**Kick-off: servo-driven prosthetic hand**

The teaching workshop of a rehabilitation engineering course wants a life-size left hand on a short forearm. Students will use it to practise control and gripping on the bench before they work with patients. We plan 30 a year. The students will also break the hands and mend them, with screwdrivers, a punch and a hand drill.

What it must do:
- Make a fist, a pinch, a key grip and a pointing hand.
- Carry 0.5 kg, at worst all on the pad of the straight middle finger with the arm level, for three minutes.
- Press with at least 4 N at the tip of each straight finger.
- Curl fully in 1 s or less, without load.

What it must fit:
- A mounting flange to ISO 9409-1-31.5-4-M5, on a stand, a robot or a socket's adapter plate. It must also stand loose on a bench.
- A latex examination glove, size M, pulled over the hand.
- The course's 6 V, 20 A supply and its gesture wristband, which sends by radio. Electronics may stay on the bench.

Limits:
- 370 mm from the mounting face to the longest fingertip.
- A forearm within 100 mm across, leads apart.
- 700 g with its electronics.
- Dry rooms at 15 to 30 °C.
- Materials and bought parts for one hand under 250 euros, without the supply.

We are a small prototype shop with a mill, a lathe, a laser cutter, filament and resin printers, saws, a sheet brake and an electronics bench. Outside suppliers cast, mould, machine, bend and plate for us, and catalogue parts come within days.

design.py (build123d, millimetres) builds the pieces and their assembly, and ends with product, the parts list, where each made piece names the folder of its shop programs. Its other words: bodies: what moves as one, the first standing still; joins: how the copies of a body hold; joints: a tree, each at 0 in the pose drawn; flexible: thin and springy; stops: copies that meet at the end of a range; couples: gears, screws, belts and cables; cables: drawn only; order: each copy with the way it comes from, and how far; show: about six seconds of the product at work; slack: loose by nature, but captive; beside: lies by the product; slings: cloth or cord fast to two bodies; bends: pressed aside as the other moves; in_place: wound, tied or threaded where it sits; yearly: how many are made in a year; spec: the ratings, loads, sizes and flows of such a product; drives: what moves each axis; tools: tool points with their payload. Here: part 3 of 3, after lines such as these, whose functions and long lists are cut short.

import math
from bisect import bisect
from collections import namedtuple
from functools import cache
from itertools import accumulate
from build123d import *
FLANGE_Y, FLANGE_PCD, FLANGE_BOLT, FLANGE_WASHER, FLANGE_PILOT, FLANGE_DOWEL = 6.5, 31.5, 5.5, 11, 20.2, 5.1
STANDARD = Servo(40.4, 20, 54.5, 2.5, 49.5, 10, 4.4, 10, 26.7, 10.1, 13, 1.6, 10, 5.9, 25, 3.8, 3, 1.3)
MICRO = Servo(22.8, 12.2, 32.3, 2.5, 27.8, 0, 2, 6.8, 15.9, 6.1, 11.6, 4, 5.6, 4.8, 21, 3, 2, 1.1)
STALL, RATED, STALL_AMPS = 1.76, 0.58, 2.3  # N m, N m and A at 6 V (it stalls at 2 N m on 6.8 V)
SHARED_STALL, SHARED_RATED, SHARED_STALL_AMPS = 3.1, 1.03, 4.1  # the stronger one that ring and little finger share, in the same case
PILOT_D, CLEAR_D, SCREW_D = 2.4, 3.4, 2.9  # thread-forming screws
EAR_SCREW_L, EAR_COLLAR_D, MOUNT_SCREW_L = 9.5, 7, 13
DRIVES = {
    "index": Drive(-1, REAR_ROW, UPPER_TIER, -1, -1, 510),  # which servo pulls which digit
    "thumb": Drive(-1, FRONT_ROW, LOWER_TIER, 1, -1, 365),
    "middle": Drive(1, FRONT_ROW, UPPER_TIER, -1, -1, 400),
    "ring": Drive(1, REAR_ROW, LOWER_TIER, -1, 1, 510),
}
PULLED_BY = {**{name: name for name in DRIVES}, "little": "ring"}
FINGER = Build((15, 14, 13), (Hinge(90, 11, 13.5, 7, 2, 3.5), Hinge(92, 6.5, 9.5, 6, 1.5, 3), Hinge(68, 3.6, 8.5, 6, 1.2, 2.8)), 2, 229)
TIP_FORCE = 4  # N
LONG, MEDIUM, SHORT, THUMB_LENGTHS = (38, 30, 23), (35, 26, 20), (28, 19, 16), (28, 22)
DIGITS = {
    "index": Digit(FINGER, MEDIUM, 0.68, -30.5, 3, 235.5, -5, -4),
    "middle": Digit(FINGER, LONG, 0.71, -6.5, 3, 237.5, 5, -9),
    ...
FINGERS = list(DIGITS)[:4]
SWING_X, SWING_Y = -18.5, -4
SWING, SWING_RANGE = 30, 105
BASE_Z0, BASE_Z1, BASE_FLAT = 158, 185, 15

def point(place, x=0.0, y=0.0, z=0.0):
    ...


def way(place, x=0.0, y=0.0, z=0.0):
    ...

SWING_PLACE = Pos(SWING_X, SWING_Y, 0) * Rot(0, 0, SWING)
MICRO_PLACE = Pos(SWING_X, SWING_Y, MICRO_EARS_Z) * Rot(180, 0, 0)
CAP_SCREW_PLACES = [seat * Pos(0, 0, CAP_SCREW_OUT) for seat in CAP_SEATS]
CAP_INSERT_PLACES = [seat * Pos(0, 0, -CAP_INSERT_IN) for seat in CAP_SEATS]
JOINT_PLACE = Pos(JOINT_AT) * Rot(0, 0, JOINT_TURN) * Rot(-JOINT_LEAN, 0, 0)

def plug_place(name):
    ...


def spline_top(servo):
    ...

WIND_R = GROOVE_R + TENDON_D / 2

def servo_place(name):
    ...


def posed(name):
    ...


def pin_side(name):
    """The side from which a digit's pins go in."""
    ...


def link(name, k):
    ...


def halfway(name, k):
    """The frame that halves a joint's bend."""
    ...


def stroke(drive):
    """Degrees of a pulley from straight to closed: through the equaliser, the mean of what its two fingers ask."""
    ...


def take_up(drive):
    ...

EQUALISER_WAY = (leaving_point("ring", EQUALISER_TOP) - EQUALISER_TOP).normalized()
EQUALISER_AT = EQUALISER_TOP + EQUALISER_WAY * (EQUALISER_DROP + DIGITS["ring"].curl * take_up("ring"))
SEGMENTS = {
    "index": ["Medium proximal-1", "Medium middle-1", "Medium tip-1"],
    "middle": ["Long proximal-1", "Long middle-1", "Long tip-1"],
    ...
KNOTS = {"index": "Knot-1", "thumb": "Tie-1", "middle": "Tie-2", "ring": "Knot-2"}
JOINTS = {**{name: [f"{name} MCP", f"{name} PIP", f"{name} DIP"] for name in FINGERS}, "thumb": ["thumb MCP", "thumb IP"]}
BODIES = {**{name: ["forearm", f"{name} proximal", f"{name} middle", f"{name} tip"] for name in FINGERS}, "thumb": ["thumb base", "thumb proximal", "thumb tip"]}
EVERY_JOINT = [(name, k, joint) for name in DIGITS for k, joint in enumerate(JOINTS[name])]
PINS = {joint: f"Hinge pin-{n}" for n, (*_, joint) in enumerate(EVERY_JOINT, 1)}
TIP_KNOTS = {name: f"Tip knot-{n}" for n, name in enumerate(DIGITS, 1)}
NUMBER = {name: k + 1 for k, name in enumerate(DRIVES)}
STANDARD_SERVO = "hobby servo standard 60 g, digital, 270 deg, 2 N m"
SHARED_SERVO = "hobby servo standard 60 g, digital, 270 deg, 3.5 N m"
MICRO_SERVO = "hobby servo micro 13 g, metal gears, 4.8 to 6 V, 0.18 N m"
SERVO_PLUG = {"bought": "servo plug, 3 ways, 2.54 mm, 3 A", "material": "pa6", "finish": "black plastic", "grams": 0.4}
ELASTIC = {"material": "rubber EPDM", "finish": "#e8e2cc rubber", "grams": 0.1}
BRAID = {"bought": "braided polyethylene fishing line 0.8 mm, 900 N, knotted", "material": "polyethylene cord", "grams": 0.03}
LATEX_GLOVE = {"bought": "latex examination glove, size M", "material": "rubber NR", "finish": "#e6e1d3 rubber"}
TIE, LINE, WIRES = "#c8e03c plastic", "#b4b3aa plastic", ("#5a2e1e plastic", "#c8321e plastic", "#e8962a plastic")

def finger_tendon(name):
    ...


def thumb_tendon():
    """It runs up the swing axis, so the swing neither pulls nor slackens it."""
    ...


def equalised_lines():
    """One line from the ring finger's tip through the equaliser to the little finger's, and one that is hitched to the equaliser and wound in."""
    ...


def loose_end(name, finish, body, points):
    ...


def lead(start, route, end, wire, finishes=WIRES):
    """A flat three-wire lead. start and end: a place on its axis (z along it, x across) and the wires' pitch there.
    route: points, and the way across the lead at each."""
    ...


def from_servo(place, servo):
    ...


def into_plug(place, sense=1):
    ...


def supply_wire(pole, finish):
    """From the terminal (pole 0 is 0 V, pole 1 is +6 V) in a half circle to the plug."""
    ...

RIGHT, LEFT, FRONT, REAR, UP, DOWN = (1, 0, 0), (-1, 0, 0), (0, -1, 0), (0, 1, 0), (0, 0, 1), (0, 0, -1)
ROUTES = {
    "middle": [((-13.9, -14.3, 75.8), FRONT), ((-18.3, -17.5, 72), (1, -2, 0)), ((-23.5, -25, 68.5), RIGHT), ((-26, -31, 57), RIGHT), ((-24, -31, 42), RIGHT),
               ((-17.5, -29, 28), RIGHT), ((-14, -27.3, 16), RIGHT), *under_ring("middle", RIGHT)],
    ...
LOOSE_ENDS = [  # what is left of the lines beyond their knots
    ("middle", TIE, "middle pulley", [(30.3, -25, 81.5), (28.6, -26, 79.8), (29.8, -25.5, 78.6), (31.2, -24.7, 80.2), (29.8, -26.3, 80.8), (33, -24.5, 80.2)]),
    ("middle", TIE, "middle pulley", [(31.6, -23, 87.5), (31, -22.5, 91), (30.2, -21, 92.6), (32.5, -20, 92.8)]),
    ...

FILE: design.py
# Supply: a 6 V 20 A mains unit in its own cage (left out) feeds the controller's terminal J1 by an XT30 plug and two 1.5 mm2 wires. Fuse F1 is 15 A.
# Rail +6V, 0.2 A, fuse 0.5 A: the radio microcontroller module A1. The user's sensors are in the maker's wristband, which reaches it by radio.
#   A Schottky diode feeds A1, so that its USB socket can't feed the servos.
# Rail SERVO, 6 V, 12 A with all at stall: behind Q1, which the stop switch SW1 opens, and A1 too through Q2; 1000 uF.
# Motors: each servo holds its own driver and its potentiometer. Its three-wire lead (brown 0 V, red SERVO, orange pulses; 3 A) reaches a header:
#   ring and little J2 (D6), middle J3 (D5), thumb J4 (D4), index J5 (D3): 2.3 A at stall, or 4.1 A on J2, and a 2.5 A fuse each;
#   thumb swing J6 (D2), by the black extension: 1 A, and a resettable fuse that holds 0.35 A and trips on a lasting stall.
# Sensors: a shunt under each header gives A1 that servo's current: the tendon servos' on A0 to A3, the swing's through converter U1 (rail +3V3, from A1).
# A1 winds with half of stall for two seconds and grips with a third. It counts each case's heat, and eases the grip so that none warms by over 30 K, nor the swing's by over 20 K.
# There are no electric brakes or fans.
CABLES = [
    *(finger_tendon(name) for name in ("index", "middle")),
    thumb_tendon(),
    *equalised_lines(),
    *(loose_end(*end) for end in LOOSE_ENDS),
    *(wire for name in DRIVES for wire in lead(from_servo(servo_place(name), STANDARD), ROUTES[name], into_plug(plug_place(name)), STANDARD.wire)),
    *lead(from_servo(MICRO_PLACE, MICRO), ROUTES["swing"], into_plug(JOINT_PLACE, -1), MICRO.wire),
    *lead(into_plug(JOINT_PLACE * Rot(0, 180, 0)), ROUTES["extension"], into_plug(plug_place("swing")), STANDARD.wire, ["black plastic"] * 3),
    supply_wire(0, "black plastic"),
    supply_wire(1, WIRES[1]),
]


def printed(name, finish="white plastic", material="PLA"):
    return {"folder": name.lower().replace(" ", "_"), "material": material, "finish": finish}


def servo_pieces(bought, servo, names, case_finish, grams):
    top = spline_top(servo)
    hole = {"male": False, "d": servo.screw, "pitch": 0.5 if servo.screw == 3 else 0.4, "from": [0, 0, top], "to": [0, 0, top - servo.spline_h - 1.4]}
    return {
        names[0]: {"bought": bought, "material": "pa6, glass-filled", "finish": case_finish, "grams": grams[0]},
        names[1]: {"bought": bought, "material": "brass", "finish": "brass", "grams": grams[1], "threads": [hole]},
    }


def pulley_joint(name):
    d, hub = DIGITS[name], point(servo_place(name), z=STANDARD.up)
    return {"name": f"{name} pulley", "type": "hinge", "on": "forearm", "moves": f"{name} pulley", "at": hub, "axis": [-DRIVES[name].leaves, 0, 0],
            "range": [-d.curl * stroke(name), (1 - d.curl) * stroke(name)]}


def digit_joint(name, k, joint):
    bent = posed(name)[k]
    return {"name": joint, "type": "hinge", "on": BODIES[name][k], "moves": BODIES[name][k + 1], "at": point(link(name, k)), "axis": way(link(name, k), x=1),
            "range": [-bent, DIGITS[name].build.hinges[k].full - bent]}


def before(name, k):
    """The piece whose cheeks carry joint k."""
    return SEGMENTS[name][k - 1] if k else "Thumb base-1" if name == "thumb" else "Palm-1"


def digit_couple(name, k, joint):
    drive, travel = ("equaliser", take_up("ring")) if PULLED_BY[name] == "ring" else (f"{name} pulley", stroke(name))
    return {"follows": joint, "drive": drive, "ratio": DIGITS[name].build.hinges[k].full / travel, "cable": True}


def elastic_ring(hinge):
    return {"bought": f"elastic ring {hinge.bore} x {hinge.cord}, EPDM, 70 Shore A", **ELASTIC}


def servo_copies(name):
    """A drive's servo: its case and its output."""
    return ["Shared servo case-1", "Shared servo output-1"] if name == "ring" else [f"Servo case-{NUMBER[name]}", f"Servo output-{NUMBER[name]}"]


def pulley_copies(name):
    n = NUMBER[name]
    return [servo_copies(name)[1], f"Cross horn-{n}", f"Pulley-{n}", f"Wave washer-{n}", f"Centre screw-{n}", KNOTS[name]]


def segment_copies(name, k, joint):
    knots = [TIP_KNOTS[name]] if joint == JOINTS[name][-1] else []
    return [SEGMENTS[name][k], PINS[joint], f"Cord {joint}-1", f"Glove {joint}-1", *knots]


def curled(**shares):
    return {f"{name} pulley": (share - DIGITS[name].curl) * stroke(name) for name, share in shares.items()}


def put(copies, direction, travel):
    return {"put": copies, "from": list(direction), "travel": travel}


def drive_steps(name):
    """A servo slides in from the front between two posts, so its lead passes neither."""
    n, out = NUMBER[name], (DRIVES[name].side, 0, 0)
    return [put(servo_copies(name), FRONT, 45), put([f"Ear screw-{4 * n - k}" for k in range(4)], out, 20)]


def pulley_steps(name):
    n, out = NUMBER[name], (DRIVES[name].side, 0, 0)
    return [put([f"{piece}-{n}"], out, 15) for piece in ("Cross horn", "Pulley", "Wave washer", "Centre screw")]


def digit_steps(name):
    """A digit is pinned together on the bench, and then to its knuckle; then the rings are hooked in."""
    pins = [put([PINS[joint]], way(link(name, 0), x=pin_side(name)), 60 if k == 0 else 20) for k, joint in enumerate(JOINTS[name])]
    bench = [step for k in range(1, len(pins)) for step in (put([SEGMENTS[name][k]], way(halfway(name, k), z=1), 10), pins[k])]
    return [
        {"group": f"{name} digit", "steps": [{"put": SEGMENTS[name][:1]}, *bench]},
        put([f"@{name} digit"], way(halfway(name, 0), z=1), 12),
        pins[0],
        {"put": [f"Cord {joint}-1" for joint in JOINTS[name]], "in_place": "opened"},
    ]


product = {
    "name": "Servo-driven prosthetic hand",
    "yearly": 30,
    "pieces": {
        **{name: printed(name) for name in ("Forearm shell", "Wrist collar", "Lock cap", "Palm", "Thumb base")},
        **{copy[:-2]: printed(copy[:-2]) for copies in SEGMENTS.values() for copy in copies},
        "Servo holder": printed("Servo holder", material="ABS"),  # what the warm servos load bears 80 C
        "Pulley": printed("Pulley", "black plastic", "ABS"),
        "Thumb pivot": {"folder": "thumb_pivot", "material": "brass C260", "finish": "brass"},
        **servo_pieces(STANDARD_SERVO, STANDARD, ("Servo case", "Servo output"), "black plastic", (58.8, 1.2)),
        **servo_pieces(SHARED_SERVO, STANDARD, ("Shared servo case", "Shared servo output"), "black plastic", (58.8, 1.2)),
        **servo_pieces(MICRO_SERVO, MICRO, ("Thumb servo case", "Thumb servo output"), "#1d2a4a plastic", (12.7, 0.7)),
        "Cross horn": {"bought": "cross servo horn, 25 teeth, arms clipped to 16 mm across", "material": "pom", "finish": "black plastic", "grams": 0.7},
        "Thumb horn": {"bought": "single-arm servo horn, 21 teeth, arm clipped to 13 mm", "material": "pa6", "finish": "white plastic", "grams": 0.3},
        "Knot": {**BRAID, "finish": LINE},  # these three are knots in the lines themselves, listed apart from them
        "Tie": {**BRAID, "finish": TIE},
        "Tip knot": {**BRAID, "finish": LINE},
        "Equaliser": {"bought": "solid rig ring 6.5 x 1.2, stainless, polished, 900 N", "material": "stainless steel 304", "finish": "stainless steel", "grams": 0.15},
        "Cable tie": {"bought": "cable tie 2.5 mm wide, nylon, 80 N", "material": "pa66", "finish": "white plastic", "grams": 0.15, "flexible": True},
        "Servo plug": SERVO_PLUG,
        "Thumb servo plug": SERVO_PLUG,
        "Extension end": {"bought": "servo extension lead, 3 pins, 2.54 mm, 3 A", "material": "pa6", "finish": "black plastic", "grams": 0.5},
        "Tape": {"bought": "adhesive tape 15 mm", "material": "PVC", "finish": "#b9b496 plastic", "grams": 0.05, "flexible": True},
        "Controller board": {"folder": "controller_board", "material": "FR4", "finish": "green plastic"},
        "Servo header": {"bought": "angled pin strip, 3 pins at 2.54 mm, 3 A", "material": "brass", "finish": "black plastic", "grams": 0.22},  # in a plastic strip
        "Supply plug": {"bought": "XT30 plug, 15 A", "material": "pa6", "finish": "yellow plastic", "grams": 1},
        "Board foot": {"bought": "FOOT 8x3"},
        "Ear screw": {"bought": "collar-head tapping screw 2.9 x 9.5", "material": "steel", "finish": "zinc steel", "grams": 0.8,
                      "threads": [{"male": True, "d": SCREW_D, "pitch": -1.3, "from": [0, 0, 0], "to": [0, 0, -EAR_SCREW_L]}]},
        "Holder screw": {"bought": "TAPPING 2.9x13"},
        "Pivot screw": {"bought": "ISO7045 M3x8"},
        "Pivot insert": {"bought": "INSERT M3x4"},
        "Cap screw": {"bought": "ISO7045 M3x8"},
        "Cap insert": {"bought": "INSERT M3x4"},
        "Hinge pin": {"bought": "grooved pin ISO 8742 2 x 14, centre grooves, stainless", "material": "stainless steel 303", "finish": "stainless steel", "grams": 0.34},
        **{f"Liner {name}": {"bought": "PTFE tube 2.5 x 1.5, cut to length", "material": "PTFE", "finish": "white plastic", "grams": 0.6, "flexible": True} for name in FINGERS},
        "Thumb servo screw": {"bought": "TAPPING 1.7x8"},
        "Wave washer": {"bought": "DIN137 M3"},  # it keeps the centre screw tight as the pulley creeps
        "Thrust washer": {"bought": "rubber washer 6.4 x 16 x 1.5, EPDM, 70 Shore A", "material": "rubber EPDM", "finish": "black rubber", "grams": 0.3},
        "Centre screw": {"bought": "ISO7045 M3x8"},
        "Thumb horn screw": {"bought": "ISO7045 M2x5"},
        **{f"Cord {joint}": elastic_ring(DIGITS[name].build.hinges[k]) for name, k, joint in EVERY_JOINT},
        # One glove is bought, and listed here in a length for each joint
        "Glove cuff": {**LATEX_GLOVE, "grams": 1},
        "Glove palm": {**LATEX_GLOVE, "grams": 2},
        **{f"Glove {joint}": {**LATEX_GLOVE, "grams": 0.2} for *_, joint in EVERY_JOINT},
    },
    "bodies": {
        "forearm": ["Forearm shell-1"],
        **{f"{name} pulley": pulley_copies(name) for name in DRIVES},
        "equaliser": ["Equaliser-1"],
        "thumb base": ["Thumb base-1", "Thumb servo output-1", "Thumb horn-1", "Thumb horn screw-1"],
        **{BODIES[name][k + 1]: segment_copies(name, k, joint) for name, k, joint in EVERY_JOINT},
    },
    "joins": [
        ["Lock cap-1", "Wrist collar-1", "glue"],
        *[[f"Cap insert-{n}", "Lock cap-1", "press"] for n in (1, 2)],
        ["Palm-1", "Wrist collar-1", "glue"],
        ["Palm-1", "Lock cap-1", "glue"],
        ["Pivot insert-1", "Palm-1", "press"],
        *[[PINS[joint], SEGMENTS[name][k], "press"] for name, k, joint in EVERY_JOINT],
        *[[f"Cable tie-{n}", "Forearm shell-1", "tie"] for n in (1, 2)],  # a ratchet strap through the eye
        ["Extension end-1", "Thumb servo plug-1", "press"],  # spring contacts on square pins, parted by hand
        ["Tape-1", "Thumb servo plug-1", "glue"],
        ["Tape-1", "Extension end-1", "glue"],
        *[[f"Board foot-{n}", "Controller board-1", "glue"] for n in range(1, 5)],
        *[[f"Servo header-{n}", "Controller board-1", "solder"] for n in range(1, 6)],
        *[[f"Servo plug-{n}", f"Servo header-{n}", "press"] for n in range(1, 6)],  # spring contacts too
    ],
    "joints": [
        *[pulley_joint(name) for name in DRIVES],
        {"name": "thumb swing", "type": "hinge", "on": "forearm", "moves": "thumb base", "at": [SWING_X, SWING_Y, BASE_Z1], "axis": UP,
         "range": [-SWING, SWING_RANGE - SWING]},
        *[digit_joint(*joint) for joint in EVERY_JOINT],
        {"name": "equaliser", "type": "slide", "on": "forearm", "moves": "equaliser", "at": EQUALISER_AT, "axis": EQUALISER_WAY,
         "range": [(end - DIGITS["ring"].curl) * take_up("ring") for end in (0, 1)], "slack": True},  # a ring that only its two lines hold
    ],
    "stops": [
        {"joint": "thumb swing", "at": SWING_RANGE - SWING, "between": ["Thumb base-1", "Palm-1"]},
        *[{"joint": joint, "at": end, "between": [SEGMENTS[name][k], before(name, k)]} for name, k, joint in EVERY_JOINT for end in digit_joint(name, k, joint)["range"]],
    ],
    # One tendon closes all joints of a digit, and the rings open them. These are the shares in free air: when an object stops one joint, the others go on
    "couples": [
        {"follows": "equaliser", "drive": "ring pulley", "ratio": math.radians(WIND_R), "cable": True},
        *[digit_couple(*joint) for joint in EVERY_JOINT],
    ],
    # The glove is rubber: it clings to each segment, stretches and folds between them, and stops no joint. Nor does an elastic ring, hooked to both
    "slings": [
        ["Glove palm-1", "forearm", "thumb base"],
        *([f"{piece} {joint}-1", *BODIES[name][k : k + 2]] for piece in ("Glove", "Cord") for name, k, joint in EVERY_JOINT),
    ],
    "bends": [["Glove palm-1", "Cord thumb MCP-1"]],  # the web gives way to the whole root of the thumb as it swings
    "drives": [  # peak is the stall torque; a hobby servo is rated at a third of it, and holds nothing without power
        *[{"joint": f"{name} pulley", "by": servo_copies(name), "rated": SHARED_RATED if name == "ring" else RATED,
           "peak": SHARED_STALL if name == "ring" else STALL, "speed": 330} for name in DRIVES],
        # It only places the thumb, which its brake then holds. The key grip, 14 N with 52 N in the tendon, turns the thumb aside with 270 N mm.
        {"joint": "thumb swing", "by": ["Thumb servo case-1", "Thumb servo output-1"], "rated": 0.06, "peak": 0.18, "speed": 600},
    ],
    # The hand's whole load on one pad. With the finger straight that is 390 N mm at the knuckle and 40 for ring, glove and weight: 40 N in the tendon.
    # It rubs over 44 degrees of PLA (friction 0.15) and 66 of PTFE (0.06), and so asks 0.54 N m of the servo, which is rated 0.58 and may wind with 0.88.
    "tools": [{"on": "Long tip-1", "at": point(link("middle", 2), 0, -FINGER.hinges[-1].front, LONG[2] / 2), "payload_kg": 0.5}],
    "cables": CABLES,
    "order": [
        put(["Forearm shell-1"], UP, 10),
        {"group": "thumb drive", "steps": [
            {"put": ["Thumb servo case-1", "Thumb servo output-1"]},
            put(["Thumb horn-1"], DOWN, 10),
            put(["Thumb horn screw-1"], DOWN, 10),
        ]},
        {"group": "hand", "steps": [
            {"put": ["Palm-1"]},
            put(["Pivot insert-1"], FRONT, 10),
            {"put": [f"Liner {name}-1" for name in FINGERS], "in_place": "threaded"},  # from the knuckle, down onto its shoulder
            put(["@thumb drive"], FRONT, 30),  # nothing in the thumb is glued: it comes apart in the reverse order
            put(["Thumb servo screw-1"], DOWN, 12),
            put(["Thumb base-1"], way(SWING_PLACE, x=-1), 40),
            put(["Thrust washer-1"], FRONT, 20),
            put(["Thumb pivot-1"], DOWN, 40),
            put(["Pivot screw-1"], FRONT, 15),
            *(step for name in ("ring", "middle", "index", "little", "thumb") for step in digit_steps(name)),  # a knuckle's pin passes where the next finger will be
            # While the palm's underside is open, one line is fed down the ring finger and through the equaliser.
            # A wire that is pushed down the little finger's liner draws it up there, and only then is its second end knotted.
            {"put": [TIP_KNOTS["ring"]], "in_place": "tied"},
            {"put": ["Equaliser-1"], "in_place": "threaded"},
            {"put": [TIP_KNOTS["little"]], "in_place": "tied"},
            put(["Wrist collar-1"], DOWN, 15),
            {"group": "cap", "steps": [
                {"put": ["Lock cap-1"]},
                *(put([f"Cap insert-{n}"], way(place, z=1), 10) for n, place in enumerate(CAP_INSERT_PLACES, 1)),
            ]},
            put(["@cap"], DOWN, 20),
        ]},
        put(["@hand"], UP, 15),
        *(put([f"Cap screw-{n}"], way(place, z=1), 20) for n, place in enumerate(CAP_SCREW_PLACES, 1)),  # without them the hand comes off again

        {"group": "drive pack", "steps": [
            {"put": ["Servo holder-1"]},
            *(step for name in ("index", "ring", "middle", "thumb") for step in drive_steps(name)),
            *(step for name in DRIVES for step in pulley_steps(name)),
        ]},
        put(["@drive pack"], FRONT, 70),  # with the four knots unhooked from its pulleys, it comes out the same way for repair
        put([f"Holder screw-{n}" for n in range(1, 5)], FRONT, 60),
        {"put": [TIP_KNOTS[name] for name in ("index", "middle", "thumb")], "in_place": "tied"},  # the wire draws these three tendons down from their tips
        {"put": list(KNOTS.values()), "in_place": "tied"},  # with the digit straight; the servo's open end is then set where the line comes taut
        {"put": ["Cable tie-1", "Cable tie-2"], "in_place": "tied"},
        {"group": "controller", "steps": [
            {"put": ["Controller board-1"]},
            put([f"Servo header-{n}" for n in range(1, 6)], UP, 8),
            put([f"Board foot-{n}" for n in range(1, 5)], DOWN, 8),
        ]},
        put(["@controller"], UP, 20),
        # Each plug comes on its lead, and is led out under the foot ring with it
        put([f"Servo plug-{n}" for n in range(1, 6)], (0, 1, 0), 8),
        put(["Supply plug-1"], UP, 10),
        put(["Thumb servo plug-1"], FRONT, 20),
        put(["Extension end-1"], way(JOINT_PLACE, z=-1), 7),
        {"put": ["Tape-1"], "in_place": "wound"},
        {"put": ["Glove cuff-1", "Glove palm-1", *(f"Glove {joint}-1" for *_, joint in EVERY_JOINT)], "in_place": "opened"},  # stretched on in one piece
    ],
    "show": [
        {"move": {**curled(index=0, middle=0, ring=0, thumb=0), "thumb swing": -SWING}, "seconds": 1},  # open hand
        {"move": {**curled(index=0.8, thumb=0.66), "thumb swing": 70 - SWING}, "seconds": 1},  # pinch
        {"move": {**curled(index=0, thumb=0), "thumb swing": SWING_RANGE - SWING}, "seconds": 0.8},  # let go, thumb on its stop
        {"move": curled(middle=0.97, ring=0.97, thumb=0.1), "seconds": 0.8},
        {"move": curled(thumb=0.7), "seconds": 0.6},  # point, with the thumb over the fingers
        {"move": {**curled(index=0.97, thumb=0.2), "thumb swing": 50 - SWING}, "seconds": 0.8},  # fist
        {"move": curled(thumb=0.78), "seconds": 0.6},  # key grip
        {"move": {**{f"{name} pulley": 0 for name in DRIVES}, "thumb swing": 0}, "seconds": 0.9},
    ],
    "beside": ["Controller board-1"],
    "spec": {
        "grams": 548,
        "volts": 6,
        "mates": [["Forearm shell-1", f"PCD {FLANGE_PCD}"]],
        "loads": [
            {"on": "Palm-1", "newtons": 750, "way": DOWN},  # four servos at stall pull it toward the servos, inside the arm
            {"on": "Long tip-1", "newtons": TIP_FORCE, "way": way(link("middle", 2), x=1), "at": point(link("middle", 2), z=LONG[2])},  # across the pins
        ],
        # With all friction, the force at the straight finger's tip asks 0.51, 0.50 and 0.42 N m of the servo for its three joints.
        "work": [{"drive": "middle pulley", "by": "motor", "out": joint, "travel": FINGER.hinges[k].full, "newtons": TIP_FORCE * sum(LONG[k:]), "rated": 1000 * RATED}
                 for k, joint in enumerate(JOINTS["middle"])],
    },
}
